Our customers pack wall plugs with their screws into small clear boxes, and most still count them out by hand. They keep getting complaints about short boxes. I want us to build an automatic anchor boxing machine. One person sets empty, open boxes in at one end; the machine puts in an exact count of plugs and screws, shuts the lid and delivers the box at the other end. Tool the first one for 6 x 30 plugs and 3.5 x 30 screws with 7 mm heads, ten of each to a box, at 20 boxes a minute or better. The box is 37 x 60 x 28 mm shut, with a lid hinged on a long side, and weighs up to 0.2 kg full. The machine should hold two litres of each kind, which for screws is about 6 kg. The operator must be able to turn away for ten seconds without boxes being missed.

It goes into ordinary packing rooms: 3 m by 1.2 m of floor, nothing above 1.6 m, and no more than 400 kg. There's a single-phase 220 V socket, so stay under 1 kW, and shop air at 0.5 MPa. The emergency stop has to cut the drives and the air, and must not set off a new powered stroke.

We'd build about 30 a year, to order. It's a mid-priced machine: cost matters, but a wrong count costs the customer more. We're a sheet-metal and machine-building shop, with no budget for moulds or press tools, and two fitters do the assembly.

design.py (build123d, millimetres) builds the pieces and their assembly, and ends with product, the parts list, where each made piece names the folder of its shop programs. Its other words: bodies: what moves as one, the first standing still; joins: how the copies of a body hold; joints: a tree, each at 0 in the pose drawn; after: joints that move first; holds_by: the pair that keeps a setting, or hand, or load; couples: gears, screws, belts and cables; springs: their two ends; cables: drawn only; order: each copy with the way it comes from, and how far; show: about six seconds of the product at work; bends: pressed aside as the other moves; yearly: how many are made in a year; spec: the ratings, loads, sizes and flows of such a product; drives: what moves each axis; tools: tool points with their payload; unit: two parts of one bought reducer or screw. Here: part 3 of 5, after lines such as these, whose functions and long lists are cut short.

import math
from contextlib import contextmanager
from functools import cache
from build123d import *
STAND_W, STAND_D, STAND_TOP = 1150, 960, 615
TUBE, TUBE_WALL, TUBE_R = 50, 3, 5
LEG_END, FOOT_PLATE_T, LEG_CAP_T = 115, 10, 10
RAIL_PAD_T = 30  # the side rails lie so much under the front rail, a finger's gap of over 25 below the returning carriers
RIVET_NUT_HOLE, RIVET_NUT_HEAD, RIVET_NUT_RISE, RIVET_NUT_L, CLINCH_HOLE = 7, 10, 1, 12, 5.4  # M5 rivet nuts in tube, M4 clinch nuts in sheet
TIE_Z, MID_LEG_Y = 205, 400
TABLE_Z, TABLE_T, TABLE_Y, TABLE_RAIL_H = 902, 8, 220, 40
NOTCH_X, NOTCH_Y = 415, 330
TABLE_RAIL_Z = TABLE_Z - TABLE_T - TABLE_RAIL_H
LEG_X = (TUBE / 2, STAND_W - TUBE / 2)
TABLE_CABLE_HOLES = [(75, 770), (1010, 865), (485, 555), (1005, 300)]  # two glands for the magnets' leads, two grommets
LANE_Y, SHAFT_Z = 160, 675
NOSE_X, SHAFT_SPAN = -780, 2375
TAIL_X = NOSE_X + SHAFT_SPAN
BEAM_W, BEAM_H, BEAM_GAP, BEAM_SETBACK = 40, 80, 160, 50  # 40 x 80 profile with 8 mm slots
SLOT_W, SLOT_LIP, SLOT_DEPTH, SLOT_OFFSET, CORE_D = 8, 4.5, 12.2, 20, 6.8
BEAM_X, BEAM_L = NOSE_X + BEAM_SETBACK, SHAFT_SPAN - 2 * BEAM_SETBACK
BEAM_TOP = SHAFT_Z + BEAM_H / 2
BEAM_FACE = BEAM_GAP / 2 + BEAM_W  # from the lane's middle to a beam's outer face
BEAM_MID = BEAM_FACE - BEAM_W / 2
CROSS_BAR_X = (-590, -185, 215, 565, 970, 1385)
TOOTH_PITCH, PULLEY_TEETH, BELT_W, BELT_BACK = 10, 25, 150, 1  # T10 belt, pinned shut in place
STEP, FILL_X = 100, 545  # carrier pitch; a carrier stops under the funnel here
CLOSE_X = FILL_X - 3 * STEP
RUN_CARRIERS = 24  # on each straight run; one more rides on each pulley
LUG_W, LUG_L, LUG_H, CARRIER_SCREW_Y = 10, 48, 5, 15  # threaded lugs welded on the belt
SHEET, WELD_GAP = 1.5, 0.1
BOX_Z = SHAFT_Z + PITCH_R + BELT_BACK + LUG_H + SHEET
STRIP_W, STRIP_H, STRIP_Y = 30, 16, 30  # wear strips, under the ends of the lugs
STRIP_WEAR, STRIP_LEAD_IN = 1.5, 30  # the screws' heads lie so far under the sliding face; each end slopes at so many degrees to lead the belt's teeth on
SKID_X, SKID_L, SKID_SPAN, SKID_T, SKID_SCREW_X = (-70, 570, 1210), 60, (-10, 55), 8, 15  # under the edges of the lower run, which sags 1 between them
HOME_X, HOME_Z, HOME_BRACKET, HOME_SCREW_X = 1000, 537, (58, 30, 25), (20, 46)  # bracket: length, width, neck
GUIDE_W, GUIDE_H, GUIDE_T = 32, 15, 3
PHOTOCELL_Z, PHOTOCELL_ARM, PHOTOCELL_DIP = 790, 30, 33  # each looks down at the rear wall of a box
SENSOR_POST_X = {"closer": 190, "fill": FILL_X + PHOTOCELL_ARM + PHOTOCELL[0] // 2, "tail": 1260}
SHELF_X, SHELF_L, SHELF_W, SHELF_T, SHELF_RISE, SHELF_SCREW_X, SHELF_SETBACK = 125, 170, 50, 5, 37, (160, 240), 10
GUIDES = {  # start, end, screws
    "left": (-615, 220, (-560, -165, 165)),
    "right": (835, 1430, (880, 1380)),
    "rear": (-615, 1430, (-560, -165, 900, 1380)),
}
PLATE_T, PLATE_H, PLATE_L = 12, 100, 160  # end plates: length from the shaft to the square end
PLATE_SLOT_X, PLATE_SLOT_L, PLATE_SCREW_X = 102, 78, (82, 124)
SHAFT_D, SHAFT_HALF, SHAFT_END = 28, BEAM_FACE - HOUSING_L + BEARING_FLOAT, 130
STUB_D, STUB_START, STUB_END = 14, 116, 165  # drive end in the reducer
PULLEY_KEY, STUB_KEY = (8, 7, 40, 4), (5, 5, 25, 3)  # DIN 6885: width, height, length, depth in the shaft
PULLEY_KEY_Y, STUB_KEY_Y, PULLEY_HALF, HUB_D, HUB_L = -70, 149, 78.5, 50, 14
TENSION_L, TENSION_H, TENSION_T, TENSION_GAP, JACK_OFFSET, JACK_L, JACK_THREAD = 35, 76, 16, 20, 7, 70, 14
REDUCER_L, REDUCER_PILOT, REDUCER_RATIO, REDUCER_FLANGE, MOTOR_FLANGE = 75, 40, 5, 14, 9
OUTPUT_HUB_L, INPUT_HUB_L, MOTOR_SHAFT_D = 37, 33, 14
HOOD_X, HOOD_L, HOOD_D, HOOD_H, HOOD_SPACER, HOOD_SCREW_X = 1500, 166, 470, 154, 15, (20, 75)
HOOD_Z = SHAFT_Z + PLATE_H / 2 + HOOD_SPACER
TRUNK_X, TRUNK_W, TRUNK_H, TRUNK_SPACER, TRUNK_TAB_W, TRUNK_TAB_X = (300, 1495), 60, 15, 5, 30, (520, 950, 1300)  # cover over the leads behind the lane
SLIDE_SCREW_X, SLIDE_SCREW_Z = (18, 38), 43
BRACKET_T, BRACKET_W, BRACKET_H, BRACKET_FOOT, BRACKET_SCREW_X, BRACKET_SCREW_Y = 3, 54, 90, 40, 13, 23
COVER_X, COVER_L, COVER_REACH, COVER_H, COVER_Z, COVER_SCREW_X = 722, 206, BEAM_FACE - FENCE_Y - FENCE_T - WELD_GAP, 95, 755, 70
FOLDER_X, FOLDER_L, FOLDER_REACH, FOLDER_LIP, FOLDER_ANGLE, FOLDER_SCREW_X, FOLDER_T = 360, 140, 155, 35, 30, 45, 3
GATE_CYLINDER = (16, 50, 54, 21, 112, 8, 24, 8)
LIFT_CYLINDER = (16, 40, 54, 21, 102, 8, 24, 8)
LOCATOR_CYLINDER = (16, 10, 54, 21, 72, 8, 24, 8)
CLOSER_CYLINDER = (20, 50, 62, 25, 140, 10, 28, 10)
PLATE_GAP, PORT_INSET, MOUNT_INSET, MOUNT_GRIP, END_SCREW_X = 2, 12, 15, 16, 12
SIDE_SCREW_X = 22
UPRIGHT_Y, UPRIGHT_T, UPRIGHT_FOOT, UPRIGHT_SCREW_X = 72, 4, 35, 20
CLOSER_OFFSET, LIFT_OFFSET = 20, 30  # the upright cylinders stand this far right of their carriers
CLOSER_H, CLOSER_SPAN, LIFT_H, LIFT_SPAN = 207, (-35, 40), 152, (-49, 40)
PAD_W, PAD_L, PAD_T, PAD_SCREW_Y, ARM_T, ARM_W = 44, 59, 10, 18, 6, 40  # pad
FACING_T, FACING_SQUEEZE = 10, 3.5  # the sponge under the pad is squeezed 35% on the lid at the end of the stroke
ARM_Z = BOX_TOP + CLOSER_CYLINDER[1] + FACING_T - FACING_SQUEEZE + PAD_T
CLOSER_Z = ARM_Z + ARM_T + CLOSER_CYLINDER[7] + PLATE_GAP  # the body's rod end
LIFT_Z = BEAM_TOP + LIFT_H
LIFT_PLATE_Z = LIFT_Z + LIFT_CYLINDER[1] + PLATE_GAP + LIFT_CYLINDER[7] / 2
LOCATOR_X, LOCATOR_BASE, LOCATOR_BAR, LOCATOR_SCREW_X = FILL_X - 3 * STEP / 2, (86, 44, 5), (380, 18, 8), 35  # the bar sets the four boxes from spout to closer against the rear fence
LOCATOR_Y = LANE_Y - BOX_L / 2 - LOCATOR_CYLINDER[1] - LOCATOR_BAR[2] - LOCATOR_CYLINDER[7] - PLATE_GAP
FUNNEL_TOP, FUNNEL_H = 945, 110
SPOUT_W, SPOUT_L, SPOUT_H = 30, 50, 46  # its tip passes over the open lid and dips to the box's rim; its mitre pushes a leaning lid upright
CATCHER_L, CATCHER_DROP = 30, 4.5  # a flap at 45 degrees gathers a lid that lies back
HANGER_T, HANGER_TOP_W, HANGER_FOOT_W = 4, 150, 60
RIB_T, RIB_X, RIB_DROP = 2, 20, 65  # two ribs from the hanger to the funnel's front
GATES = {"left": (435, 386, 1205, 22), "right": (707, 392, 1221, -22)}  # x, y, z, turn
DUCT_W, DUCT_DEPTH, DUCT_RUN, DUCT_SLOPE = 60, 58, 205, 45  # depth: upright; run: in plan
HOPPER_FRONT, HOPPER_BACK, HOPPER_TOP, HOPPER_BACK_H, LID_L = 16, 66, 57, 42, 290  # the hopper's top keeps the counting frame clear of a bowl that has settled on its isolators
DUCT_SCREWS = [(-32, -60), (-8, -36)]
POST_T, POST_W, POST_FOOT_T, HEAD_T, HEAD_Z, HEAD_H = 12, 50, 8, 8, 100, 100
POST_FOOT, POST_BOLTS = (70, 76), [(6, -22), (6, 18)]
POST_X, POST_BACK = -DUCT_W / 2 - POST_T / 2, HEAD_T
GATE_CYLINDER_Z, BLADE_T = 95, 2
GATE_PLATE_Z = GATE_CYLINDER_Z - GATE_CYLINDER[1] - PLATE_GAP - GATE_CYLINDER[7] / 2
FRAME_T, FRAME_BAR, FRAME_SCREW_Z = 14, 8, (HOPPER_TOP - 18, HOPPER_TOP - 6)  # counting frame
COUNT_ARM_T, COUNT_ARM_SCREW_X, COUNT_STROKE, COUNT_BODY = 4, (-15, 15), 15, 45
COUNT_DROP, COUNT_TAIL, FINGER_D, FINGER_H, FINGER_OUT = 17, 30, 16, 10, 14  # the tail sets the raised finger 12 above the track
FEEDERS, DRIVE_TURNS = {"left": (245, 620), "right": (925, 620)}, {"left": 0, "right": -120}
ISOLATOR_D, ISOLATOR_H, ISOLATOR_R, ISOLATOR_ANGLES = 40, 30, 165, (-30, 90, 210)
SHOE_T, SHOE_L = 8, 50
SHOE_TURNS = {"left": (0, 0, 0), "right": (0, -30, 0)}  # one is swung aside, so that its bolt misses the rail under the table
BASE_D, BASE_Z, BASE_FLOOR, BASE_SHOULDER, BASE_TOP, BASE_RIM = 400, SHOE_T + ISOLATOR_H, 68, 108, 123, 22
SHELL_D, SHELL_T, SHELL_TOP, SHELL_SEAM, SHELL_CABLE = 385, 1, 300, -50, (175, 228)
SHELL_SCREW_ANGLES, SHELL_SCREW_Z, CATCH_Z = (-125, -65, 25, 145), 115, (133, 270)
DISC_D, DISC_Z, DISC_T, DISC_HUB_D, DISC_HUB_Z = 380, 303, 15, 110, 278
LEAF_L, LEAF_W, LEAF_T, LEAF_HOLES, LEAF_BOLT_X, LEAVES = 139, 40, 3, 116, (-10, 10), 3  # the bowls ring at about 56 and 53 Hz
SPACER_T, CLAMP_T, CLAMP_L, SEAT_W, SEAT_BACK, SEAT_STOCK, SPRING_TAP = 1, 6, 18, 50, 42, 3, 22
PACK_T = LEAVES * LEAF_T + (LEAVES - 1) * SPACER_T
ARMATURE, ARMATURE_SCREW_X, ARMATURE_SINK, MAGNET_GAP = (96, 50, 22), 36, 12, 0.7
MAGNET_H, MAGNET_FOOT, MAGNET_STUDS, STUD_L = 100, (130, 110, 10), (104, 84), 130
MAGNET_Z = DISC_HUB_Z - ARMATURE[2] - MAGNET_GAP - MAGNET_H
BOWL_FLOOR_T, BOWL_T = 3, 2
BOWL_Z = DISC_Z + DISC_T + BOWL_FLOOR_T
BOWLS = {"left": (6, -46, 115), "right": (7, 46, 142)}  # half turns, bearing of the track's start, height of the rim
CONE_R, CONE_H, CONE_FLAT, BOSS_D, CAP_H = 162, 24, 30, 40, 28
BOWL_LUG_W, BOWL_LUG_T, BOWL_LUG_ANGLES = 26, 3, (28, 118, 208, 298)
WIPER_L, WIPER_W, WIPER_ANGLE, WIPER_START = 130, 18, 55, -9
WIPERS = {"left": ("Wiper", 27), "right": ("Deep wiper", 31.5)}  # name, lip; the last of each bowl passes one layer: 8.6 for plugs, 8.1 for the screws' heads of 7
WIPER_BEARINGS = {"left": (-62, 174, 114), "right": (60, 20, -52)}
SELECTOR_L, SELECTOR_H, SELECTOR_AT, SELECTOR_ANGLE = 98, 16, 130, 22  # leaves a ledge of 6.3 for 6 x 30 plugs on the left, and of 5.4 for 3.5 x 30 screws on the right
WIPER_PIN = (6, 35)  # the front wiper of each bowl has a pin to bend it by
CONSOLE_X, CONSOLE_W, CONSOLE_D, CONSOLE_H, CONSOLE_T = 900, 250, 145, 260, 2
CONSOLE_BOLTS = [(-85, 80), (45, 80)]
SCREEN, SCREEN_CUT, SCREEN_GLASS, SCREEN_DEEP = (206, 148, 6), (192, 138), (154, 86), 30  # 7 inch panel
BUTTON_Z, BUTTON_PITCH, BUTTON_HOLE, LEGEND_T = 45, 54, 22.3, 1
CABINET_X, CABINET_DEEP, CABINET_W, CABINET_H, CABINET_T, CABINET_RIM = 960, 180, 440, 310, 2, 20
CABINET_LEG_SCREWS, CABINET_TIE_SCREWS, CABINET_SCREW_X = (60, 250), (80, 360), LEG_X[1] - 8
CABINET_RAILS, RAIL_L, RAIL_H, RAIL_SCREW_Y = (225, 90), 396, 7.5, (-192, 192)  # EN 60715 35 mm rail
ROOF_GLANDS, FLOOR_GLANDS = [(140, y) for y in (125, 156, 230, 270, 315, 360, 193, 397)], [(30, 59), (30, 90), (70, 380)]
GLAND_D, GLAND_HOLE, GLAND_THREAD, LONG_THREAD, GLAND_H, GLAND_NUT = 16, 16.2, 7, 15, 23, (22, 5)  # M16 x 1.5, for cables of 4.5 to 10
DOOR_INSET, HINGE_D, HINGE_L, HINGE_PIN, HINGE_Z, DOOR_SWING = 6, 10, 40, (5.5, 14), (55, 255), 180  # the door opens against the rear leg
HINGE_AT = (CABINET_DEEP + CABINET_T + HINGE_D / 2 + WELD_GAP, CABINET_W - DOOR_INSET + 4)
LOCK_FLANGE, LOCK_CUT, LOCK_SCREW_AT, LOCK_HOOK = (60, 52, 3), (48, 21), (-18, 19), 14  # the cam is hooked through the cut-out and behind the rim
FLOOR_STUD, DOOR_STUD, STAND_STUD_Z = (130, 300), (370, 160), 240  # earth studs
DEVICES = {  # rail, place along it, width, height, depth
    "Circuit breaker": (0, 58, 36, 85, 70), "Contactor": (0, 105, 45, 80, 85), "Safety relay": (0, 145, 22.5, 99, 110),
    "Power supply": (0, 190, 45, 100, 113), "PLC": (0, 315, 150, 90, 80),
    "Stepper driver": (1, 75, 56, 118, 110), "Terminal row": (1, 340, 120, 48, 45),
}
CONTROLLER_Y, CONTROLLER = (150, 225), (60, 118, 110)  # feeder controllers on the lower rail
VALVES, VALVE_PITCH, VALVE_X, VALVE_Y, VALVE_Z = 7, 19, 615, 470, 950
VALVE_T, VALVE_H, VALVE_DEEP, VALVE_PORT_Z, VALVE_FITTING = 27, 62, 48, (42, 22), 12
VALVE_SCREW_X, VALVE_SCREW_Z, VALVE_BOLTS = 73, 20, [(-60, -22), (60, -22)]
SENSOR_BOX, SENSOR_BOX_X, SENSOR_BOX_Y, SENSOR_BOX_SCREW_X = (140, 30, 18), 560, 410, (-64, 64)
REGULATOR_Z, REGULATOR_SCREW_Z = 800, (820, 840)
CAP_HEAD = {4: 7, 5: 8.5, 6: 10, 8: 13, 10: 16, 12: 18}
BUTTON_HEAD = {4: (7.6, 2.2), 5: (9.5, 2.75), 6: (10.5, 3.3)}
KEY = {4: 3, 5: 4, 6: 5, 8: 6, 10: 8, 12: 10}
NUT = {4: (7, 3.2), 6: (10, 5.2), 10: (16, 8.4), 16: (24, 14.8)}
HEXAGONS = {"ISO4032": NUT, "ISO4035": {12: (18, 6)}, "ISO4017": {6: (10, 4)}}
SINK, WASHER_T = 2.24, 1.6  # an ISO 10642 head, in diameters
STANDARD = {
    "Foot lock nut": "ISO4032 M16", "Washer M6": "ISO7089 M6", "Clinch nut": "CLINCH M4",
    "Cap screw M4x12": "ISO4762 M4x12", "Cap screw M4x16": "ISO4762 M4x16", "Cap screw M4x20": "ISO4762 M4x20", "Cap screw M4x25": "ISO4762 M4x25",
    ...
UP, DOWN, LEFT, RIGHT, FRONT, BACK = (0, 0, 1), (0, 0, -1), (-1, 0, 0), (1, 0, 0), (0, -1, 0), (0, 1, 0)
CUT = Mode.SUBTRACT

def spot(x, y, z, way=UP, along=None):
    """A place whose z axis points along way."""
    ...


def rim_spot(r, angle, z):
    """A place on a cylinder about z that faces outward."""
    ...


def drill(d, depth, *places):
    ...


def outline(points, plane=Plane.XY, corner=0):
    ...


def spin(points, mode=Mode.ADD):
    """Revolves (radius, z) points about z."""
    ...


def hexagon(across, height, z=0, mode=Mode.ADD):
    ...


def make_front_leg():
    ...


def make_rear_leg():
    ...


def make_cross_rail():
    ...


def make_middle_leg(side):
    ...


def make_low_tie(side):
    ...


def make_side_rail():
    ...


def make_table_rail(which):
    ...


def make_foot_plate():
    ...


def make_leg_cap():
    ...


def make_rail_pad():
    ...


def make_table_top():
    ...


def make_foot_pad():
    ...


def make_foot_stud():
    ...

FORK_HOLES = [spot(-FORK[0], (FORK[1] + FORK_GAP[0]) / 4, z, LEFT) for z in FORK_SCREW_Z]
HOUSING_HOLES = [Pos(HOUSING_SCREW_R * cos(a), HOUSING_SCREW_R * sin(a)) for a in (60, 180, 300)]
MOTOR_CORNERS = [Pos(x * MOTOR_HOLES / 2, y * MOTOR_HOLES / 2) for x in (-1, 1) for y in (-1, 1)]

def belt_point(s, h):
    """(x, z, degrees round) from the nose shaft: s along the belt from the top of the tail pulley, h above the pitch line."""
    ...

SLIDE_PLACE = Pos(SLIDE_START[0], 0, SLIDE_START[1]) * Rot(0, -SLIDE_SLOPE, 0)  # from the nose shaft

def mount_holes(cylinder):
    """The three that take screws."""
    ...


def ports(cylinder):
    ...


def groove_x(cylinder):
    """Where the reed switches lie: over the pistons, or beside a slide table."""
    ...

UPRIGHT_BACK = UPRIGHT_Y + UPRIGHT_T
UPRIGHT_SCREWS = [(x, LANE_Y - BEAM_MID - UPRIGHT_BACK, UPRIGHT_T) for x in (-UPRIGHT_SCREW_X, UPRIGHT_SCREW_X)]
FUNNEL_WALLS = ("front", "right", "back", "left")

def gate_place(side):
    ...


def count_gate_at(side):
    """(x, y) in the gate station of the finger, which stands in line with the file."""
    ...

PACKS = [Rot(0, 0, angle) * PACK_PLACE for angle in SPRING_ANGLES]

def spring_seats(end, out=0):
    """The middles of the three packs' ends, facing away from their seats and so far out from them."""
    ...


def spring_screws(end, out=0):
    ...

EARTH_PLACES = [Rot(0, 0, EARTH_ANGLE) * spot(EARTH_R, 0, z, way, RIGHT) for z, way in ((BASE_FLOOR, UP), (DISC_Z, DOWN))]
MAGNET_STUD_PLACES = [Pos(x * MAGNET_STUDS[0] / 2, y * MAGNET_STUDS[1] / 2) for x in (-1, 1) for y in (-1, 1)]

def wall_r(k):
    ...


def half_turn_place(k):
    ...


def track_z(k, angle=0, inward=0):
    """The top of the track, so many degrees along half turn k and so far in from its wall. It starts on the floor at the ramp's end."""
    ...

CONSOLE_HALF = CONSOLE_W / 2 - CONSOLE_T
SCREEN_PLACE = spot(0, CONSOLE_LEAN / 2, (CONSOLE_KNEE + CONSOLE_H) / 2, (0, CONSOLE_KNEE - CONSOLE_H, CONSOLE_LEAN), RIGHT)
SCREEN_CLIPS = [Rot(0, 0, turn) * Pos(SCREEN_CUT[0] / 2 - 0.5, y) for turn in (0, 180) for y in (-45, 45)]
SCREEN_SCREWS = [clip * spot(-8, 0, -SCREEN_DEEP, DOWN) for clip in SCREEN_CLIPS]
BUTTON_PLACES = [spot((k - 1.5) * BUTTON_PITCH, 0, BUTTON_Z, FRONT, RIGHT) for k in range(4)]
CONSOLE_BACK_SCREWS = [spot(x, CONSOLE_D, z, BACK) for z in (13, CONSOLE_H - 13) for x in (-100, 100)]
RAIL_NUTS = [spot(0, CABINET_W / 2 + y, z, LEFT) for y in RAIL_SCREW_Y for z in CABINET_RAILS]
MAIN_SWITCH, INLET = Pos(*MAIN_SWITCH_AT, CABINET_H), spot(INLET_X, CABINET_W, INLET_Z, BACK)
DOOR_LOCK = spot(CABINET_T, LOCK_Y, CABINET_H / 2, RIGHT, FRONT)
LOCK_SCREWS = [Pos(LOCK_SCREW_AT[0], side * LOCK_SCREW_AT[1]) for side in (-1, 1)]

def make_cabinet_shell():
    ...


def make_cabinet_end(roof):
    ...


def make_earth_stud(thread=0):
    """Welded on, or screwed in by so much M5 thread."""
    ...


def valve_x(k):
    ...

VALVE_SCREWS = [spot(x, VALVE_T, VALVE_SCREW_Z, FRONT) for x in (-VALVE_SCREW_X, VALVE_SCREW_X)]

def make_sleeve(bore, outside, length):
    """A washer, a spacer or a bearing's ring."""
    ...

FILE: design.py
def make_fastener(name):
    """The screw, stud, nut or washer that STANDARD gives this name."""
    norm, size = STANDARD[name].split(" M")
    d, length = map(int, f"{size}x0".split("x")[:2])
    if norm == "ISO7089":
        return make_sleeve(d + 0.4, 2 * d, WASHER_T)
    tip = [(0, -length), (d / 2 - 0.5, -length), (d / 2, 0.5 - length)]
    with BuildPart() as part:
        if norm == "ISO4762":
            spin([*tip, (d / 2, 0), (CAP_HEAD[d] / 2, 0), (CAP_HEAD[d] / 2, 0.9 * d), (CAP_HEAD[d] / 2 - 0.1 * d, d), (0, d)])
            hexagon(KEY[d], d / 2, d / 2, CUT)
        elif norm == "ISO7380":
            across, high = BUTTON_HEAD[d]
            spin([*tip, (d / 2, 0), (across / 2, 0), (across / 2, 0.2 * high), (0.4 * across, 0.65 * high), (d / 2 - 0.2, high), (0, high)])
            hexagon(KEY[d] - 0.8, 0.7 * high, 0.3 * high, CUT)
        elif norm == "ISO10642":
            spin([*tip, (d / 2, (1 - SINK) * d / 2), (SINK * d / 2, 0), (0, 0)])
            hexagon(KEY[d] - 1, -0.45 * d, 0, CUT)
        elif norm == "ISO4017":
            spin([*tip, (d / 2, 0), (0, 0)])
            hexagon(*HEXAGONS[norm][d])
        elif norm in HEXAGONS:
            hexagon(*HEXAGONS[norm][d])
            drill(d, d, (0, 0, d))
        elif norm == "CLINCH":
            spin([(2, -0.9), (2.7, -0.9), (2.7, 0), (3.95, 0), (3.95, 2), (2, 2)])
        else:
            spin([*tip, (d / 2, 0), (0, 0)])
    return part.part


def make_rivet_nut():
    r, head, bulge, end = RIVET_NUT_HOLE / 2, RIVET_NUT_HEAD / 2, 0.675 * RIVET_NUT_HOLE, RIVET_NUT_RISE - RIVET_NUT_L
    with BuildPart() as part:  # as set in the wall of a tube, whose face is z = 0
        spin([(2.8, RIVET_NUT_RISE), (head, RIVET_NUT_RISE), (head, 0), (r, 0), (r, -TUBE_WALL), (bulge, -TUBE_WALL), (bulge, -TUBE_WALL - 1.3), (r - 0.05, -TUBE_WALL - 1.3),
              (r - 0.05, end), (2.5, end), (2.5, end + 5.5), (2.8, end + 5.5)])
    return part.part


def make_slot_nut():
    half = [(4.35, -6.4), (6.75, -4), (6.75, 0), (3.9, 0), (3.9, 1.2)]
    with BuildPart() as part:  # its shoulders are z = 0, the slot runs along x
        extrude(outline(half + [(-y, z) for y, z in half[::-1]], Plane.YZ), amount=11, both=True)
        drill(6, 7.6, (0, 0, 1.2))
    return part.part


# ======== Where each copy goes, in the order of assembly
AT, JOINS, BODIES, SPRINGS, STEPS = {}, [], {"frame": []}, [], [[]]
SIDES = (-1, 1)
FLIP, ABOUT = Rot(180, 0, 0), Rot(0, 0, 180)


def xyz(place, *offset):
    return [round(v, 3) for v in (place * Pos(*offset)).position]


def heading(place, way=UP):
    """A direction of this place, as the machine's frame sees it."""
    return tuple(round(v, 5) + 0 for v in (place * Pos(*way)).position - place.position)


def put(name, *places, way=None, travel=120, body=None, step=None):
    """Places copies and notes their step, or adds them to one. Without a way they come along their own z axes, as screws do."""
    first = len(AT.setdefault(name, [])) + 1
    AT[name] += places
    copies = [f"{name}-{first + k}" for k in range(len(places))]
    if body:
        BODIES.setdefault(body, []).extend(copies)
    ways = {}
    for copy, place in zip(copies, places):
        (step["put"] if step else ways.setdefault(way or heading(place), [])).append(copy)
    STEPS[-1] += [{"put": together, "from": side, "travel": travel} for side, together in ways.items()]
    return copies


def last_step():
    return STEPS[-1][-1]


@contextmanager
def aside(name, way=UP, travel=600):
    """What is put in here is built on the bench, and then goes in as one."""
    STEPS.append([])
    yield
    steps = STEPS.pop()
    STEPS[-1] += [{"group": name, "steps": steps}, {"put": ["@" + name], "from": way, "travel": travel}]


def join(how, ones, others):
    """Joins two rows of copies pair by pair, or one copy to each of a row."""
    JOINS.extend([one, other, how] for one, other in zip(ones * len(others) if len(ones) == 1 else ones, others))


def screw_on(name, *places, washer=None, body=None):
    if washer:
        put(washer, *places, body=body)
    return put(name, *[place * Pos(0, 0, WASHER_T if washer else 0) for place in places], travel=100, body=body)


def fit_glands(name, wall, *places, travel=30):
    put(name, *places, travel=travel)
    put("Gland nut", *[place * Pos(0, 0, -wall) * FLIP for place in places], travel=travel)


CABINET_AT = Pos(CABINET_X, MID_LEG_Y + TUBE + RIVET_NUT_RISE, TIE_Z + TUBE + RIVET_NUT_RISE)
CABINET_FIXINGS = [CABINET_AT * Pos(CABINET_SCREW_X - CABINET_X, 0) * place * Pos(0, 0, -RIVET_NUT_RISE)
                   for place in [spot(0, 0, z, BACK) for z in CABINET_LEG_SCREWS] + [Pos(0, y) for y in CABINET_TIE_SCREWS]]


def build_stand():
    half, rail_z = TUBE / 2, TABLE_RAIL_Z + TABLE_RAIL_H / 2
    legs = [Pos(x, y, LEG_END) for y in (half, STAND_D - half) for x in LEG_X]
    front = put("Front leg", *[leg * Pos(0, 0, FOOT_PLATE_T) for leg in legs[:2]])
    join("weld", front, put("Leg cap", *[Pos(x, half, STAND_TOP - LEG_CAP_T) for x in LEG_X]))
    join("weld", put("Cross rail", spot(TUBE, half, STAND_TOP - half, RIGHT), way=UP), front)
    ties = [put(f"Low tie {side}", spot(x, TUBE, TIE_Z + half, BACK, RIGHT), way=BACK)[0] for side, x in zip(FEEDERS, LEG_X)]
    rear = put("Rear leg", *[leg * Pos(0, 0, FOOT_PLATE_T) for leg in legs[2:]], way=BACK)
    middle = [put(f"Middle leg {side}", Pos(x, MID_LEG_Y + half, TIE_Z + TUBE))[0] for side, x in zip(FEEDERS, LEG_X)]
    rails = put("Side rail", *[spot(x, TUBE, STAND_TOP - RAIL_PAD_T - half, BACK, RIGHT) for x in LEG_X], way=UP, travel=350)
    join("weld", rails, put("Rail pad", *[Pos(x, 2 * LANE_Y - half, STAND_TOP - RAIL_PAD_T) * ABOUT for x in LEG_X]))
    join("weld", put("Cross rail", spot(TUBE, STAND_D - half, TIE_Z + half, RIGHT), way=BACK), rear)
    join("weld", front + rear, put("Foot plate", *legs, way=DOWN))
    sides = put("Table side rail", *[spot(x, TABLE_Y, rail_z, BACK, inward) for x, inward in zip(LEG_X, (RIGHT, LEFT))], way=UP)
    for ones, others in ((ties, front), (ties, rear), (ties, middle), (rails, front), (rails, middle), (sides, middle), (sides, rear)):
        join("weld", ones, others)
    back = put("Table rear rail", spot(0, STAND_D - half, rail_z, RIGHT, FRONT), way=UP)
    fronts = put("Table front rail", *[spot(x, TABLE_Y + half, rail_z, RIGHT, BACK) for x in (0, STAND_W - NOTCH_X)], way=UP)
    notch = put("Table notch rail", spot(NOTCH_X - half, TABLE_Y, rail_z, BACK, LEFT), spot(STAND_W - NOTCH_X + half, TABLE_Y, rail_z, BACK, RIGHT), way=UP)
    cross = put("Table cross rail", *[spot(TUBE, y, rail_z, RIGHT, BACK) for y in (NOTCH_Y + half, FEEDERS["left"][1])], way=UP)
    for ones, others in ((back, sides), (fronts, sides), (fronts, notch), (cross[:1], notch + sides), (cross[1:], sides)):
        join("weld", ones, others)
    join("weld", put("Table top", Pos(0, 0, TABLE_Z)), sides + back + fronts + cross)
    join("weld", ties[1:], put("Earth stud", spot(STAND_W - TUBE, CABINET_AT.position.Y + FLOOR_GLANDS[-1][1], STAND_STUD_Z, LEFT, UP)))
    for tube_copy, places in ((middle[:1], [spot(0, MID_LEG_Y + half, z, LEFT) for z in REGULATOR_SCREW_Z]), (middle[1:], CABINET_FIXINGS[:2]), (ties[1:], CABINET_FIXINGS[2:])):
        join("stake", tube_copy, put("Rivet nut", *places, travel=40))
    feet = [Pos(0, 0, -LEG_END) * leg * Rot(0, 0, turn) for leg, turn in zip(legs, (-85, -70, 170, -20))]
    put("Foot lock nut", *[foot * Pos(0, 0, LEG_END) * FLIP for foot in feet])
    put("Foot stud", *feet, way=DOWN)
    put("Foot pad", *feet, step=last_step())


BEAM_NUTS, BAR_NUTS = {"put": [], "from": RIGHT, "travel": BEAM_L + 20}, {"put": [], "from": BACK, "travel": BEAM_GAP}


def beam_face(side, x, z):
    """A place on a slot in the outer face of the front (-1) or rear (1) beam."""
    return spot(x, LANE_Y + side * BEAM_FACE, z, (0, side, 0), RIGHT)


def beam_top(side, x):
    return Pos(x, LANE_Y + side * BEAM_MID, BEAM_TOP)


def beam_bottom(side, x):
    return spot(x, LANE_Y + side * BEAM_MID, SHAFT_Z - BEAM_H / 2, DOWN, RIGHT)


def screw_to_slot(name, grip, *places, washer=None, nuts=BEAM_NUTS):
    put("Slot nut", *[place * Pos(0, 0, -SLOT_LIP) for place in places], step=nuts)
    return screw_on(name, *[place * Pos(0, 0, grip) for place in places], washer=washer)


def gussets(name, bracket, place, span):
    join("weld", bracket, put(name, place * spot(span[0], 0, 0, LEFT, FRONT), way=heading(place, LEFT)) + put(name, place * spot(span[1] + BRACKET_T, 0, 0, LEFT, FRONT), way=heading(place, RIGHT)))


def build_shaft(end, x, inward, keyway):
    body, shaft = f"{end} pulley", spot(x, LANE_Y, SHAFT_Z, BACK, keyway)
    with aside(f"{end} shaft", UP, 200):
        axle = put(f"{end.title()} shaft", shaft, body=body)
        put("Pulley key", shaft * spot(SHAFT_D / 2 - PULLEY_KEY[3], 0, PULLEY_KEY_Y, RIGHT, UP), body=body)
        if end == "tail":
            put("Stub key", shaft * spot(STUB_D / 2 - STUB_KEY[3], 0, STUB_KEY_Y, RIGHT, UP), body=body)
        put("Pulley", shaft, way=BACK, travel=300, body=body)
        put("Set screw with thread lock", shaft * spot(0.01 - SHAFT_D / 2 - 12, 0, -PULLEY_HALF - HUB_L / 2, LEFT), body=body)
        for side in SIDES:  # each bearing is pressed to its shoulder by its inner ring
            put("Bearing outer ring", spot(x, LANE_Y + side * SHAFT_HALF, SHAFT_Z, (0, side, 0)))
            join("press", axle, put("Bearing inner ring", AT["Bearing outer ring"][-1], body=body, step=last_step()))
    for side in SIDES:
        plate_at = spot(x, LANE_Y + side * BEAM_FACE, SHAFT_Z, (0, side, 0), inward)
        with aside(f"{end} plate {'front' if side < 0 else 'rear'}", (0, side, 0), 120):
            put("Bearing housing", plate_at * FLIP)
            put("Nose plate" if end == "nose" else "Tail plate" if side < 0 else "Motor plate", plate_at)
            put("Housing screw", *[plate_at * Pos(0, 0, PLATE_T) * hole for hole in HOUSING_HOLES])
            if end == "tail" and side > 0:
                build_drive(plate_at)
        slots = [plate_at * Pos(0, y) for y in (-SLOT_OFFSET, SLOT_OFFSET)]
        screw_to_slot("Cap screw M6x25", PLATE_T, *[slot_at * Pos(dx, 0) for slot_at in slots for dx in PLATE_SCREW_X], washer="Washer M6")
        tension = PLATE_L + TENSION_GAP + TENSION_L / 2
        put("Tension block", plate_at * Pos(tension, 0))
        screw_to_slot("Cap screw M6x25", TENSION_T, *[slot_at * Pos(tension, 0) for slot_at in slots])
        with aside(f"jack {len(AT['Tension block'])}", inward, JACK_L):  # its tip pushes the end plate; the tail is set square once, and the belt is tracked and set to 600 N a run at the nose
            put("Jack screw", plate_at * spot(PLATE_L + JACK_L, 0, JACK_OFFSET, RIGHT))
            put("Jack lock nut", plate_at * spot(tension + TENSION_L / 2, 0, JACK_OFFSET, RIGHT), way=heading(plate_at, LEFT), travel=JACK_L)


def build_drive(plate_at):
    flange, motor = plate_at * Pos(0, 0, PLATE_T), plate_at * Pos(0, 0, PLATE_T + REDUCER_L)
    put("Reducer housing", flange)
    put("Reducer output", flange * Pos(0, 0, 1) * Rot(0, 0, 90), body="tail pulley", step=last_step())
    put("Reducer input", flange * Pos(0, 0, OUTPUT_HUB_L + 1.2), body="motor", step=last_step())
    put("Cap screw M6x25", *[plate_at * FLIP * hole for hole in MOTOR_CORNERS])
    put("Motor stator", motor)
    put("Motor rotor", motor, body="motor", step=last_step())
    put("Cap screw M6x20", *[motor * Pos(0, 0, MOTOR_FLANGE) * hole for hole in MOTOR_CORNERS])

def carrier_place(k):
    """The belt's back under carrier k; they count on from the top of the tail pulley."""
    x, z, turn = belt_point((TAIL_X - FILL_X) % STEP + k * STEP, BELT_BACK)
    return Pos(NOSE_X + x, LANE_Y, SHAFT_Z + z) * Rot(0, -turn, 0)


CARRIER_RUNS = {"upper run": (0, RUN_CARRIERS), "nose wrap": (RUN_CARRIERS, 1), "lower run": (RUN_CARRIERS + 1, RUN_CARRIERS), "tail wrap": (2 * RUN_CARRIERS + 1, 1)}  # first, count


def build_belt():
    belt = {"put": [], "in_place": "threaded"}  # drawn in round both pulleys, then pinned
    STEPS[-1].append(belt)
    put("Belt", Pos(NOSE_X, LANE_Y - BELT_W / 2, SHAFT_Z), step=belt)
    for body, (first, count) in CARRIER_RUNS.items():
        put("Belt lug row" if count > 1 else "Belt lug", carrier_place(first), body=body, step=belt)
    for body, (first, count) in CARRIER_RUNS.items():
        seats = [carrier_place(first + k) * Pos(0, 0, LUG_H) for k in range(count)]
        put("Carrier", *seats, body=body)
        put("Carrier screw with thread lock", *[seat * Pos(0, y, SHEET) for seat in seats for y in (-CARRIER_SCREW_Y, CARRIER_SCREW_Y)], body=body)


def build_conveyor():
    put("Beam", spot(BEAM_X, LANE_Y - BEAM_MID, SHAFT_Z, RIGHT, BACK))
    put("Cross bar", *[spot(x, LANE_Y - BEAM_GAP / 2, SHAFT_Z, BACK, UP) for x in CROSS_BAR_X])
    STEPS[-1].append(BAR_NUTS)
    put("Beam", spot(BEAM_X, LANE_Y + BEAM_MID, SHAFT_Z, RIGHT, FRONT), way=BACK)
    STEPS[-1].append(BEAM_NUTS)
    put("Beam screw", *[beam_face(side, x + dx, SHAFT_Z) * Pos(0, 0, 3 - BEAM_W) for side in SIDES for x in CROSS_BAR_X for dx in (-SLOT_OFFSET, SLOT_OFFSET)])
    strips = [Pos(0, LANE_Y + side * STRIP_Y, SHAFT_Z + BEAM_W / 2) for side in SIDES]
    put("Wear strip", *[strip * Pos(BEAM_X, 0) for strip in strips])
    screw_to_slot("Strip screw with thread lock", STRIP_H - STRIP_WEAR, *[strip * Pos(x - SLOT_OFFSET, 0) * Rot(0, 0, 90) for strip in strips for x in CROSS_BAR_X], nuts=BAR_NUTS)
    build_shaft("nose", NOSE_X, RIGHT, DOWN)
    build_shaft("tail", TAIL_X, LEFT, UP)
    build_belt()
    for side in SIDES:
        seats = [beam_bottom(side, x + dx) for x in SKID_X for dx in (-SKID_SCREW_X, SKID_SCREW_X)]
        put("Washer M6", *seats)
        put("Return skid", *[Pos(x, LANE_Y + side * BEAM_MID, SHAFT_Z - BEAM_H / 2 - WASHER_T) * Rot(0, 0, 90 + 90 * side) for x in SKID_X], way=DOWN)
        screw_to_slot("Cap screw M6x20", WASHER_T + SKID_T, *seats, washer="Washer M6")
    for which, (start, end, screws) in GUIDES.items():
        side = 1 if which == "rear" else -1
        put(f"Guide {which}", Pos(start if side > 0 else end, LANE_Y + side * BEAM_GAP / 2, BEAM_TOP) * Rot(0, 0, 90 - 90 * side))
        screw_to_slot("Button screw M6x12", GUIDE_T, *[beam_top(side, x) for x in screws])
    put("Exit slide", Pos(NOSE_X, LANE_Y, SHAFT_Z) * SLIDE_PLACE, way=DOWN)
    put("Button screw M4x6", *[beam_face(side, NOSE_X + x, SHAFT_Z - SLIDE_SCREW_Z) * FLIP * Pos(0, 0, SHEET + 0.1) for side in SIDES for x in SLIDE_SCREW_X], travel=15)
    spacers = [Pos(TAIL_X - x, LANE_Y + side * (BEAM_FACE + PLATE_T / 2), HOOD_Z - HOOD_SPACER) for side in SIDES for x in HOOD_SCREW_X]
    put("Hood spacer", *spacers)
    with aside("hood", RIGHT, 200):
        hood = put("End hood", Pos(HOOD_X, 0, HOOD_Z))
        floor = put("Hood floor", Pos(HOOD_X + (HOOD_L - SHEET) / 2, HOOD_D / 2, HOOD_Z + SHEET - HOOD_H), way=DOWN)
        join("weld", hood, floor)
        join("weld", put("Hood end", spot(HOOD_X + HOOD_L - SHEET, HOOD_D / 2, HOOD_Z + SHEET - HOOD_H / 2, RIGHT, BACK)), hood + floor)
    put("Hood screw", *[spacer * Pos(0, 0, HOOD_SPACER + SHEET) for spacer in spacers])


def stand_brackets(side):
    for x in LEG_X:
        place = Pos(x, LANE_Y + side * BEAM_FACE, STAND_TOP) * Rot(0, 0, 90 + 90 * side)
        with aside(f"bracket {len(AT.get('Conveyor bracket', [])) + 1}", UP, 120):
            gussets("Bracket gusset", put("Conveyor bracket", place), place, (-BRACKET_W / 2, BRACKET_W / 2))
        put("Cap screw M6x12", *[place * Pos(dx, -BRACKET_SCREW_Y, BRACKET_T) for dx in (-BRACKET_SCREW_X, BRACKET_SCREW_X)])


def mount_conveyor():
    stand_brackets(1)
    with aside("conveyor", FRONT, 700):
        build_conveyor()
        build_lane()
        build_stations()
    stand_brackets(-1)
    holes = [beam_face(side, x + dx, SHAFT_Z + dz) for side in SIDES for x in LEG_X for dx in (-BRACKET_SCREW_X, BRACKET_SCREW_X) for dz in (-SLOT_OFFSET, SLOT_OFFSET)]
    screw_to_slot("Button screw M6x12", BRACKET_T, *holes)
    home = Pos(HOME_X, LANE_Y, HOME_Z)
    put("Home bracket", home, way=DOWN, travel=60)
    screw_to_slot("Cap screw M6x16", UPRIGHT_T, *[beam_bottom(1, HOME_X + x) for x in HOME_SCREW_X], washer="Washer M6")
    put("Home sensor", home, way=DOWN, travel=100)
    put("Cap screw M4x16", *[home * place for place in FORK_HOLES], travel=40)


def build_lane():
    """What stands on the conveyor's beams."""
    boxes = put("Open box", Pos(FILL_X, LANE_Y, BOX_Z), body="upper run") + put("Shut box", *[Pos(CLOSE_X + k * STEP, LANE_Y, BOX_Z) for k in (0, 1)], body="upper run")
    join("rests", boxes, [f"Carrier-{(TAIL_X - x) // STEP + 1}" for x in (FILL_X, CLOSE_X, CLOSE_X + STEP)])
    cover = ("Side cover", COVER_X, COVER_SCREW_X, SHEET, "Cap screw M6x12")
    for side, fence, angles in ((-1, "Front fence", [cover]), (1, "Rear fence", [cover, ("Lid folder", FOLDER_X, FOLDER_SCREW_X, FOLDER_T, "Cap screw M6x16")])):
        with aside(fence.lower(), UP, 95):
            join("weld", put(fence, Pos(0, LANE_Y)), [put(name, Pos(x, LANE_Y + side * BEAM_FACE, COVER_Z) * Rot(0, 0, 90 + 90 * side))[0] for name, x, *_ in angles])
        for _, x, dx, t, screw in angles:
            screw_to_slot(screw, t, *[beam_face(side, x + way * dx, SHAFT_Z + SLOT_OFFSET) for way in SIDES], washer="Washer M6")
    tabs = [beam_face(1, x, SHAFT_Z + SLOT_OFFSET) for x in TRUNK_TAB_X]
    put("Cover spacer", *tabs)
    put("Lead cover", Pos(0, LANE_Y + BEAM_FACE + TRUNK_SPACER, HOOD_Z), way=BACK)
    screw_to_slot("Cap screw M6x16", TRUNK_SPACER + SHEET, *tabs)
    screw_to_slot("Sensor post", GUIDE_T, *[beam_top(1, x) for x in SENSOR_POST_X.values()])
    put("Shelf spacer", *[beam_top(1, x) * Pos(0, 0, GUIDE_T) for x in SHELF_SCREW_X], travel=50)
    put("Sensor shelf", beam_top(1, SHELF_X + SHELF_L / 2) * Pos(0, SHELF_SETBACK, GUIDE_T + SHELF_RISE))
    screw_to_slot("Shelf screw", GUIDE_T + SHELF_RISE + SHELF_T, *[beam_top(1, x) for x in SHELF_SCREW_X])
    for which, x in SENSOR_POST_X.items():
        clamp = Pos(x, LANE_Y + BEAM_MID, PHOTOCELL_Z)
        put("Closer photocell" if which == "closer" else "Photocell", clamp, travel=100)
        put("Cap screw M5x12", clamp * spot(0, -16, 0, FRONT), travel=20)


def fit_bar(locator):
    bar = locator * Pos(0, -LOCATOR_CYLINDER[3] / 2, PLATE_GAP + LOCATOR_CYLINDER[7])
    put("Locator bar", bar, body="locator")
    put("Locator bar screw", *[bar * Pos(side * END_SCREW_X, 0, LOCATOR_BAR[2]) for side in SIDES], body="locator")


def mount_cylinder(name, cylinder, place, body, out=0, swivels=(0, 0), tool=None):
    """A twin-rod cylinder with its fittings, its rods so far out. The switch lies over the piston as it rests, and so frees the belt's next step."""
    with aside(f"{body} cylinder", heading(place, FRONT), 100):
        barrel = put(f"{name} cylinder", place)
        put(f"{name} rods", place * Pos(0, 0, out), body=body, step=last_step())
        put("Throttle elbow", *[place * port * Rot(0, 0, swivel) for port, swivel in zip(ports(cylinder), swivels)])
        join("clamp", barrel, put("Reed switch", place * Pos(groove_x(cylinder), -cylinder[3], out - cylinder[1] - 29), way=heading(place, DOWN)))
        if tool:
            tool(place)
    if cylinder == CLOSER_CYLINDER:  # from the front, through the upright's slots
        put("Cap screw M4x16", *[place * spot(x, UPRIGHT_T, z, BACK) for x, z in mount_holes(cylinder)])
    else:
        put("Cap screw M4x20", *[place * spot(x, -MOUNT_GRIP, z, FRONT) for x, z in mount_holes(cylinder)])


def stand_upright(name, x, span):
    place = Pos(x, UPRIGHT_BACK, BEAM_TOP)
    with aside(f"{name.lower()} upright"):
        gussets(f"{name} gusset", put(f"{name} upright", place), place, span)
    screw_to_slot("Cap screw M6x16", UPRIGHT_T, *[beam_top(-1, x + dx) for dx, _, _ in UPRIGHT_SCREWS], washer="Washer M6")


def build_stations():
    put("Locator base", beam_top(-1, LOCATOR_X))
    screw_to_slot("Cap screw M6x16", LOCATOR_BASE[2], *[beam_top(-1, LOCATOR_X + side * LOCATOR_SCREW_X) for side in SIDES])
    locator = spot(LOCATOR_X, LOCATOR_Y, BEAM_TOP + LOCATOR_BASE[2], BACK, RIGHT)
    mount_cylinder("Locator", LOCATOR_CYLINDER, locator, "locator", tool=fit_bar)

    x, face = CLOSE_X + CLOSER_OFFSET, UPRIGHT_BACK
    stand_upright("Closer", x, CLOSER_SPAN)
    mount_cylinder("Closer", CLOSER_CYLINDER, Pos(x, face, CLOSER_Z) * FLIP, "closer", swivels=(60, 0))
    with aside("closer arm", LEFT, 100):
        pad = put("Closing pad", Pos(CLOSE_X, LANE_Y, ARM_Z - PAD_T), body="closer")
        join("glue", pad, put("Pad facing", Pos(CLOSE_X, LANE_Y, ARM_Z - PAD_T - FACING_T), way=DOWN, body="closer"))
        put("Closer arm", Pos(x, face, ARM_Z), body="closer")
        put("Cap screw M5x16", *[Pos(CLOSE_X, LANE_Y + side * PAD_SCREW_Y, ARM_Z + ARM_T) for side in SIDES], body="closer")
    put("Cap screw M4x12", *[spot(x + side * END_SCREW_X, face + CLOSER_CYLINDER[3] / 2, ARM_Z, DOWN) for side in SIDES], travel=30, body="closer")

    x, throat = FILL_X + LIFT_OFFSET, Pos(FILL_X, LANE_Y, FUNNEL_TOP - FUNNEL_H)
    stand_upright("Lift", x, LIFT_SPAN)
    mount_cylinder("Lift", LIFT_CYLINDER, Pos(x, UPRIGHT_Y, LIFT_Z), "funnel", LIFT_CYLINDER[1], swivels=(90, 60))
    with aside("funnel", UP, 200):
        spout = put("Spout", throat * Pos(0, 0, -SPOUT_H), body="funnel")
        catcher = throat * spot(-SPOUT_W / 2 - WELD_GAP, 0, -CATCHER_DROP, (-1, 0, 1), (-1, 0, -1)) * Pos(CATCHER_L / 2, 0)
        join("weld", spout, put("Lid catcher", catcher, way=LEFT, body="funnel"))
        walls = [put(f"Funnel {which}", throat, way=way, body="funnel")[0] for which, way in zip(FUNNEL_WALLS, (FRONT, RIGHT, BACK, LEFT))]
        join("weld", spout, walls)
        join("weld", walls, walls[1:] + walls[:1])
        ribs = put("Funnel rib", *[Pos(x + side * RIB_X, UPRIGHT_Y, LIFT_PLATE_Z) for side in SIDES], way=FRONT, body="funnel")
        join("weld", walls[:1], ribs)
        join("weld", put("Funnel hanger", Pos(x, UPRIGHT_Y, LIFT_PLATE_Z), body="funnel"), walls[:1] + ribs)
    put("Hanger screw with thread lock", *[spot(x + side * SIDE_SCREW_X, UPRIGHT_Y - LIFT_CYLINDER[3] - HANGER_T, LIFT_PLATE_Z, FRONT) for side in SIDES], body="funnel")


def feeder_place(side):
    return Pos(*FEEDERS[side], TABLE_Z) * Rot(0, 0, DRIVE_TURNS[side])


def build_bowl(side, feeder):
    body, (halves, start, rim) = f"{side} bowl", BOWLS[side]
    bowl = feeder * Pos(0, 0, BOWL_Z) * Rot(0, 0, start - DRIVE_TURNS[side])
    with aside(body):
        floor = put("Bowl floor", bowl, body=body)
        join("weld", floor, put("Bowl boss", bowl, body=body) + put("Bowl cone", bowl * Pos(0, 0, CONE_H) * FLIP, way=UP, body=body))
        walls = {k: put(f"Bowl wall {k + 3}", bowl * half_turn_place(k), body=body) for k in (-2, -1)}
        track = put("Bowl ramp", bowl * half_turn_place(0), body=body)
        join("weld", floor, track)
        for k in range(halves):
            before, track = track, put(f"Bowl track {k + 1}", bowl * half_turn_place(k), body=body)
            walls[k] = put(f"Bowl wall {k + 3}" if k < halves - 2 else f"Bowl rim {side} {k - halves + 3}", bowl * half_turn_place(k), body=body)
            join("weld", track, before + walls[k - 2] + walls[k])  # the butt welds are ground flush
        ledge = bowl * half_turn_place(halves - 1) * Rot(0, 0, -SELECTOR_AT) * Pos(wall_r(halves - 1) - WELD_GAP, 0, track_z(halves - 1, SELECTOR_AT)) * Rot(0, 0, -90 - SELECTOR_ANGLE) * Rot(90, 0, 0)
        join("weld", put("Track selector", ledge, way=UP, body=body), track + walls[halves - 1])
        join("weld", floor, [walls[k][0] for k in range(-2, 2)])
        join("weld", [walls[k][0] for k in range(-2, halves - 1)], [walls[k][0] for k in range(-1, halves)])
        lugs = [feeder * rim_spot(DISC_D / 2, a, DISC_Z + DISC_T / 2) for a in BOWL_LUG_ANGLES]
        join("weld", floor, put("Bowl lug", *lugs, way=DOWN, body=body))
        for bearing in WIPER_BEARINGS[side]:
            half, angle = divmod((start - bearing) % 360, 180)
            k = halves - 1 - (halves - 1 - half) % 2
            wiper = put(WIPERS[side][0], bowl * half_turn_place(k) * Rot(0, 0, -angle) * Pos(wall_r(k), 0, rim) * Rot(0, 0, 180 + WIPER_ANGLE), body=body)
            join("weld", wiper, walls[k] + (put("Wiper pin", AT[WIPERS[side][0]][-1] * Pos(WIPER_PIN[0] / 2, WIPER_PIN[0] / 2, BOWL_T), body=body) if bearing < 0 else []))
    put("Bowl cap", bowl * Pos(0, 0, CONE_H + SHEET), body=body)
    put("Bowl bolt", bowl * Pos(0, 0, CONE_H + SHEET + CAP_H), body=body)
    put("Lug screw with thread lock", *[lug * Pos(0, 0, BOWL_LUG_T) for lug in lugs], body=body)


def build_feeder(side):
    body, feeder = f"{side} bowl", feeder_place(side)
    shoes = [feeder * Rot(0, 0, a) * Pos(ISOLATOR_R, 0) * Rot(0, 0, turn) for a, turn in zip(ISOLATOR_ANGLES, SHOE_TURNS[side])]
    with aside(f"{side} feeder"):
        put("Feeder base", feeder)
        put("Isolator stud plate", *[shoe * Pos(0, 0, BASE_Z) * FLIP for shoe in shoes])
        for name in ("Isolator rubber", "Isolator bush plate"):
            put(name, *[shoe * Pos(0, 0, SHOE_T) for shoe in shoes], step=last_step())
        put("Isolator shoe", *shoes, way=DOWN)
        put("Shoe screw", *[shoe * FLIP for shoe in shoes])
        put("Earth terminal", feeder * EARTH_PLACES[0])
        studs = [feeder * place for place in MAGNET_STUD_PLACES]
        put("Magnet stud", *[stud * Pos(0, 0, BASE_FLOOR - 15 + STUD_L) for stud in studs], travel=200)
        for z in (BASE_FLOOR, MAGNET_Z - NUT[10][1]):
            put("Magnet nut", *[stud * Pos(0, 0, z) for stud in studs], travel=200)
        put("Magnet", feeder * Pos(0, 0, MAGNET_Z))
        put("Magnet nut", *[stud * Pos(0, 0, MAGNET_Z + MAGNET_FOOT[2]) for stud in studs])
        for k in range(LEAVES):
            out = k * (LEAF_T + SPACER_T)
            for pack in PACKS:
                leaf = feeder * pack * Pos(0, PACK_T / 2 - out, 0) * Rot(90, 0, 0)
                ends = [xyz(leaf, 0, end * LEAF_HOLES / 2, LEAF_T / 2) for end in SIDES]
                SPRINGS.append({"copy": put("Leaf spring", leaf, travel=40)[0], "from": ["frame", ends[0]], "to": [body, ends[1]]})
            if k < LEAVES - 1:
                put("Spring spacer", *[feeder * place for place in spring_seats(-1, out + LEAF_T)], travel=40)
                put("Spring spacer", *[feeder * place * FLIP for place in spring_seats(1, PACK_T - out - LEAF_T)], travel=40, body=body)
        with aside(f"{side} top disc", UP, 200):
            put("Top disc", feeder, body=body)
            put("Armature", feeder * Pos(0, 0, DISC_HUB_Z), way=DOWN, body=body)
            put("Earth terminal", feeder * EARTH_PLACES[1], body=body)
            put("Armature screw with thread lock", *[feeder * spot(x, 0, DISC_HUB_Z - ARMATURE[2] + ARMATURE_SINK, DOWN) for x in (-ARMATURE_SCREW_X, ARMATURE_SCREW_X)], body=body)
        for end, holder in ((-1, None), (1, body)):
            put("Spring clamp", *[feeder * place for place in spring_seats(end, PACK_T)], travel=40, body=holder)
            put("Spring bolt", *[feeder * place for place in spring_screws(end, PACK_T + CLAMP_T)], travel=40, body=holder)
        with aside(f"{side} cover", UP, 300):
            cover = put("Drive cover", feeder)
            join("weld", cover, put("Cover catch", *[feeder * Rot(0, 0, SHELL_SEAM) * Pos(0, 0, z) for z in CATCH_Z], way=heading(feeder * Rot(0, 0, SHELL_SEAM), RIGHT)))
            join("weld", cover, put("Gland boss", feeder * rim_spot(SHELL_D / 2, *SHELL_CABLE)))
        put("Cable gland", AT["Gland boss"][-1] * Pos(0, 0, GLAND_NUT[1]), travel=30)
        put("Cover screw with thread lock", *[feeder * rim_spot(SHELL_D / 2, a, SHELL_SCREW_Z) for a in SHELL_SCREW_ANGLES])
    screw_on("Shoe bolt", *[shoe * Pos(SHOE_L, 0, SHOE_T) for shoe in shoes])
    build_bowl(side, feeder)


def build_gate(side):
    gate = gate_place(side)
    foot = gate * Pos(0, 0, TABLE_Z - GATES[side][2])
    with aside(f"{side} gate"):
        join("weld", put(f"Gate post {side}", gate), put("Post foot", foot, way=DOWN) + put("Head plate", gate, way=heading(gate, RIGHT)))
        mount_cylinder("Gate", GATE_CYLINDER, gate * Pos(0, 0, GATE_CYLINDER_Z) * Rot(0, 180, 0), f"{side} gate", GATE_CYLINDER[1], swivels=(90, 60))
        put("Gate blade", gate, way=heading(gate, BACK), body=f"{side} gate")
        put("Blade screw with thread lock", *[gate * spot(x, BLADE_T, GATE_PLATE_Z, BACK) for x in (-SIDE_SCREW_X, SIDE_SCREW_X)], body=f"{side} gate")
        with aside(f"{side} duct", DOWN, 150):
            duct = put("Duct", gate)
            join("press", duct, put("Clinch nut", *[gate * spot(SHEET - DUCT_W / 2, y, z, RIGHT) for y, z in DUCT_SCREWS], travel=20))  # of the hardened kind that is sold for stainless sheet
            lid = put("Duct lid", gate * Rot(DUCT_SLOPE, 0, 0) * Pos(0, -5 - LID_L / 2))
            join("weld", duct, lid + put("Hopper back", gate * spot(0, HOPPER_BACK, HOPPER_TOP - HOPPER_BACK_H / 2, BACK, RIGHT)))
        put("Cap screw M4x16", *[gate * spot(POST_X - POST_T / 2, y, z, LEFT) for y, z in DUCT_SCREWS])
        put("Counting frame", gate, way=heading(gate, BACK))
        put("Cap screw M4x16", *[gate * spot(POST_X, POST_BACK + 8, z, BACK) for z in FRAME_SCREW_Z])
    screw_on("Post bolt", *[foot * Pos(x, y, POST_FOOT_T) for x, y in POST_BOLTS], washer="Washer M6")


def build_count_gate(side):
    head = gate_place(side) * Pos(0, 0, HEAD_Z + HEAD_H)
    eye = head * Pos(*count_gate_at(side))
    with aside(f"{side} count gate", UP, 150):
        put("Count cylinder", eye * Pos(0, 0, -COUNT_DROP))
        put("Count finger", AT["Count cylinder"][-1], body=f"{side} count gate", step=last_step())
        put("Count cylinder nut", eye * FLIP, way=UP)
        put(f"Count arm {side}", head)
        put("Count cylinder nut", eye * Pos(0, 0, COUNT_ARM_T))
    put("Cap screw M4x12", *[head * Pos(x, HEAD_T / 2, COUNT_ARM_T) for x in COUNT_ARM_SCREW_X])


CONSOLE_AT, VALVE_AT = Pos(CONSOLE_X + CONSOLE_W / 2, TABLE_Y, TABLE_Z), Pos(VALVE_X, VALVE_Y, VALVE_Z)
REGULATOR_AT = Pos(-RIVET_NUT_RISE, MID_LEG_Y + TUBE / 2, REGULATOR_Z)


def mount_operator(name, legend, place):
    put(legend, place)
    put(name, place * Pos(0, 0, LEGEND_T))
    put(f"{name} contacts", place * Pos(0, 0, -CONSOLE_T), way=heading(place, DOWN), travel=30)


def build_console():
    with aside("console"):
        face = put("Console face", CONSOLE_AT)
        floor = put("Console floor", CONSOLE_AT, way=DOWN)
        join("press", floor * 2 + face * 2, put("Clinch nut", *[CONSOLE_AT * place * Pos(0, 0, -CONSOLE_T) * FLIP for place in CONSOLE_BACK_SCREWS], travel=20))
        for x, way in ((-CONSOLE_W / 2, LEFT), (CONSOLE_HALF, RIGHT)):
            join("weld", put("Console side", CONSOLE_AT * Pos(x, 0), way=way), face + floor)
        screen = CONSOLE_AT * SCREEN_PLACE
        panel = put("Touch screen", screen)
        join("glue", panel, put("Screen glass", screen * Pos(0, 0, SCREEN[2] - 3), step=last_step()))
        put("Screen clip", *[screen * clip for clip in SCREEN_CLIPS], way=heading(screen, DOWN), travel=35)
        put("Button screw M4x8", *[screen * place * Pos(0, 0, 3) for place in SCREEN_SCREWS], travel=35)
        operators = (("Selector switch", "Yellow legend"), ("Stop mushroom", "Black legend"), ("Start button", "Black legend"), ("Halt button", "Red legend"))
        for (name, legend), place in zip(operators, BUTTON_PLACES):
            mount_operator(name, legend, CONSOLE_AT * place)
    put("Console bolt", *[CONSOLE_AT * Pos(x, y, CONSOLE_T) for x, y in CONSOLE_BOLTS], travel=40)
    put("Console grommet", Pos(*TABLE_CABLE_HOLES[-1], TABLE_Z + CONSOLE_T), way=DOWN, travel=60)
    put("Console back", CONSOLE_AT, way=BACK)
    put("Button screw M4x8", *[CONSOLE_AT * place * Pos(0, 0, CONSOLE_T) for place in CONSOLE_BACK_SCREWS])


def device_at(name):
    return CABINET_AT * Pos(CABINET_T, DEVICES[name][1], CABINET_RAILS[DEVICES[name][0]])


def build_cabinet():
    with aside("cabinet", RIGHT, 300):
        shell = put("Cabinet shell", CABINET_AT)
        ends = put("Cabinet floor", CABINET_AT, way=DOWN) + put("Cabinet roof", CABINET_AT * Pos(0, 0, CABINET_H - CABINET_T))
        join("weld", shell, ends)
        join("press", shell, put("Clinch nut", *[CABINET_AT * place for place in RAIL_NUTS]))
        rim = put("Cabinet rim", CABINET_AT * Pos(CABINET_DEEP, 0), way=RIGHT)
        join("weld", rim, shell + ends)
        hinges = [CABINET_AT * Pos(*HINGE_AT, z) for z in HINGE_Z]
        join("weld", rim, put("Hinge pin", *hinges, way=RIGHT))
        join("weld", ends[:1], put("Earth stud", CABINET_AT * Pos(*FLOOR_STUD, CABINET_T)))
        put("Mains inlet", CABINET_AT * INLET)
        put("Inlet ring nut", CABINET_AT * INLET * Pos(0, 0, -CABINET_T) * FLIP, travel=30)
    put("Button screw M5x16", *[place * Pos(0, 0, RIVET_NUT_RISE + CABINET_T) for place in CABINET_FIXINGS], travel=45)
    fit_glands("Cable gland", CABINET_T, *[CABINET_AT * Pos(x, y, CABINET_H) for x, y in ROOF_GLANDS], *[CABINET_AT * Pos(x, y) * FLIP for x, y in FLOOR_GLANDS])
    rails = [CABINET_AT * Pos(CABINET_T, CABINET_W / 2, z) for z in CABINET_RAILS]
    for k, rail_at in enumerate(rails):
        with aside(f"rail {k + 1}", RIGHT, 250):
            rail = put("Mounting rail", rail_at)
            units = [(name, device_at(name)) for name in DEVICES if DEVICES[name][0] == k] + [("Feeder controller", rail_at * Pos(0, y - CABINET_W / 2)) for y in CONTROLLER_Y * k]
            for name, place in sorted(units, key=lambda unit: unit[1].position.Y):
                join("clamp", rail, put(name, place, way=BACK, travel=RAIL_L + 50))
    put("Button screw M4x6", *[rail_at * spot(1, y, 0, RIGHT) for rail_at in rails for y in RAIL_SCREW_Y], travel=30)
    mount_operator("Main switch", "Yellow legend", CABINET_AT * MAIN_SWITCH)
    door = CABINET_AT * Pos(CABINET_DEEP + CABINET_T, 0)
    lock = door * DOOR_LOCK
    with aside("cabinet door"):
        leaf = put("Cabinet door", door, body="door")
        join("weld", leaf, put("Earth stud", door * spot(0, *DOOR_STUD, LEFT), body="door") + put("Hinge socket", *hinges, way=BACK, body="door"))
        join("press", leaf, put("Clinch nut", *[lock * place * Pos(0, 0, -CABINET_T) * FLIP for place in LOCK_SCREWS], body="door"))
    STEPS[-1][-1] = {"put": last_step()["put"], "path": [(0, 0, HINGE_PIN[1] + 2), (0, -3, 0), (100, 0, 0)]}  # dropped on its pins
    STEPS[-1].append({"put": [], "path": [(0, LOCK_HOOK, 0), (40, 0, 0)]})
    put("Door lock", lock, body="door", step=last_step())
    put("Lock cam", lock, body="door lock", step=last_step())
    put("Button screw M4x8", *[lock * place * Pos(0, 0, LOCK_FLANGE[2]) for place in LOCK_SCREWS], body="door")

def build_air():
    bracket = Pos(VALVE_X, VALVE_Y + VALVE_DEEP, TABLE_Z) * ABOUT
    put("Valve bracket", bracket)
    put("Valve bracket bolt", *[bracket * Pos(x, y, UPRIGHT_T) for x, y in VALVE_BOLTS])
    put("Valve bank", VALVE_AT, way=FRONT)
    put("Valve coil", *[VALVE_AT * Pos(valve_x(k), 0, VALVE_H) for k in range(VALVES)], step=last_step())
    put("Cap screw M4x25", *[VALVE_AT * place for place in VALVE_SCREWS])
    put("Regulator", REGULATOR_AT, way=LEFT)
    put("Filter bowl", REGULATOR_AT * Pos(-22, 0, -35), step=last_step())
    put("Dump valve", REGULATOR_AT, step=last_step())
    put("Button screw M5x16", *[REGULATOR_AT * spot(-2, 0, z - REGULATOR_Z, LEFT) for z in REGULATOR_SCREW_Z])
    box = Pos(SENSOR_BOX_X, SENSOR_BOX_Y, TABLE_Z)
    put("Sensor box", box)
    put("Sensor box screw", *[box * Pos(x, 0, SENSOR_BOX[2]) for x in SENSOR_BOX_SCREW_X])
    fit_glands("Table gland", TABLE_T, *[Pos(x, y, TABLE_Z) for x, y in TABLE_CABLE_HOLES[:2]], travel=120)
    put("Table grommet", Pos(*TABLE_CABLE_HOLES[2], TABLE_Z))


build_stand()
build_cabinet()
mount_conveyor()
build_air()
build_console()
for build in (build_gate, build_feeder, build_count_gate):
    for hand in FEEDERS:
        build(hand)
STEPS[0].append({"put": [], "in_place": "tied"})
put("Cable tie", *[gate_place("left") * spot(60, -18, z, UP, BACK) for z in (-25, 20)], gate_place("right") * spot(42, -25, -160, UP, BACK),
    spot(427, 275, 973, (-3, -3, 0), UP), spot(345, 88, 880, DOWN, BACK), step=last_step())


def copies(name, piece):
    return [place * piece for place in AT[name]]


if __name__ == "__main__":
    assembly = Compound(children=[
        *copies("Front leg", make_front_leg()),  # Front leg
        *copies("Leg cap", make_leg_cap()),  # Leg cap
        *copies("Cross rail", make_cross_rail()),  # Cross rail
        *copies("Low tie left", make_low_tie("left")),  # Low tie left
        *copies("Low tie right", make_low_tie("right")),  # Low tie right
        *copies("Rear leg", make_rear_leg()),  # Rear leg
        *copies("Middle leg left", make_middle_leg("left")),  # Middle leg left
        *copies("Middle leg right", make_middle_leg("right")),  # Middle leg right
        *copies("Side rail", make_side_rail()),  # Side rail
        *copies("Rail pad", make_rail_pad()),  # Rail pad
        *copies("Foot plate", make_foot_plate()),  # Foot plate
        *copies("Table side rail", make_table_rail("side")),  # Table side rail
        *copies("Table rear rail", make_table_rail("rear")),  # Table rear rail
        *copies("Table front rail", make_table_rail("front")),  # Table front rail
        *copies("Table notch rail", make_table_rail("notch")),  # Table notch rail
        *copies("Table cross rail", make_table_rail("cross")),  # Table cross rail
        *copies("Table top", make_table_top()),  # Table top
        *copies("Earth stud", make_earth_stud()),  # Earth stud
        *copies("Rivet nut", make_rivet_nut()),  # Rivet nut
        *copies("Foot stud", make_foot_stud()),  # Foot stud
        *copies("Foot pad", make_foot_pad()),  # Foot pad
        *copies("Cabinet shell", make_cabinet_shell()),  # Cabinet shell
        *copies("Cabinet floor", make_cabinet_end(False)),  # Cabinet floor
        *copies("Cabinet roof", make_cabinet_end(True)),  # Cabinet roof
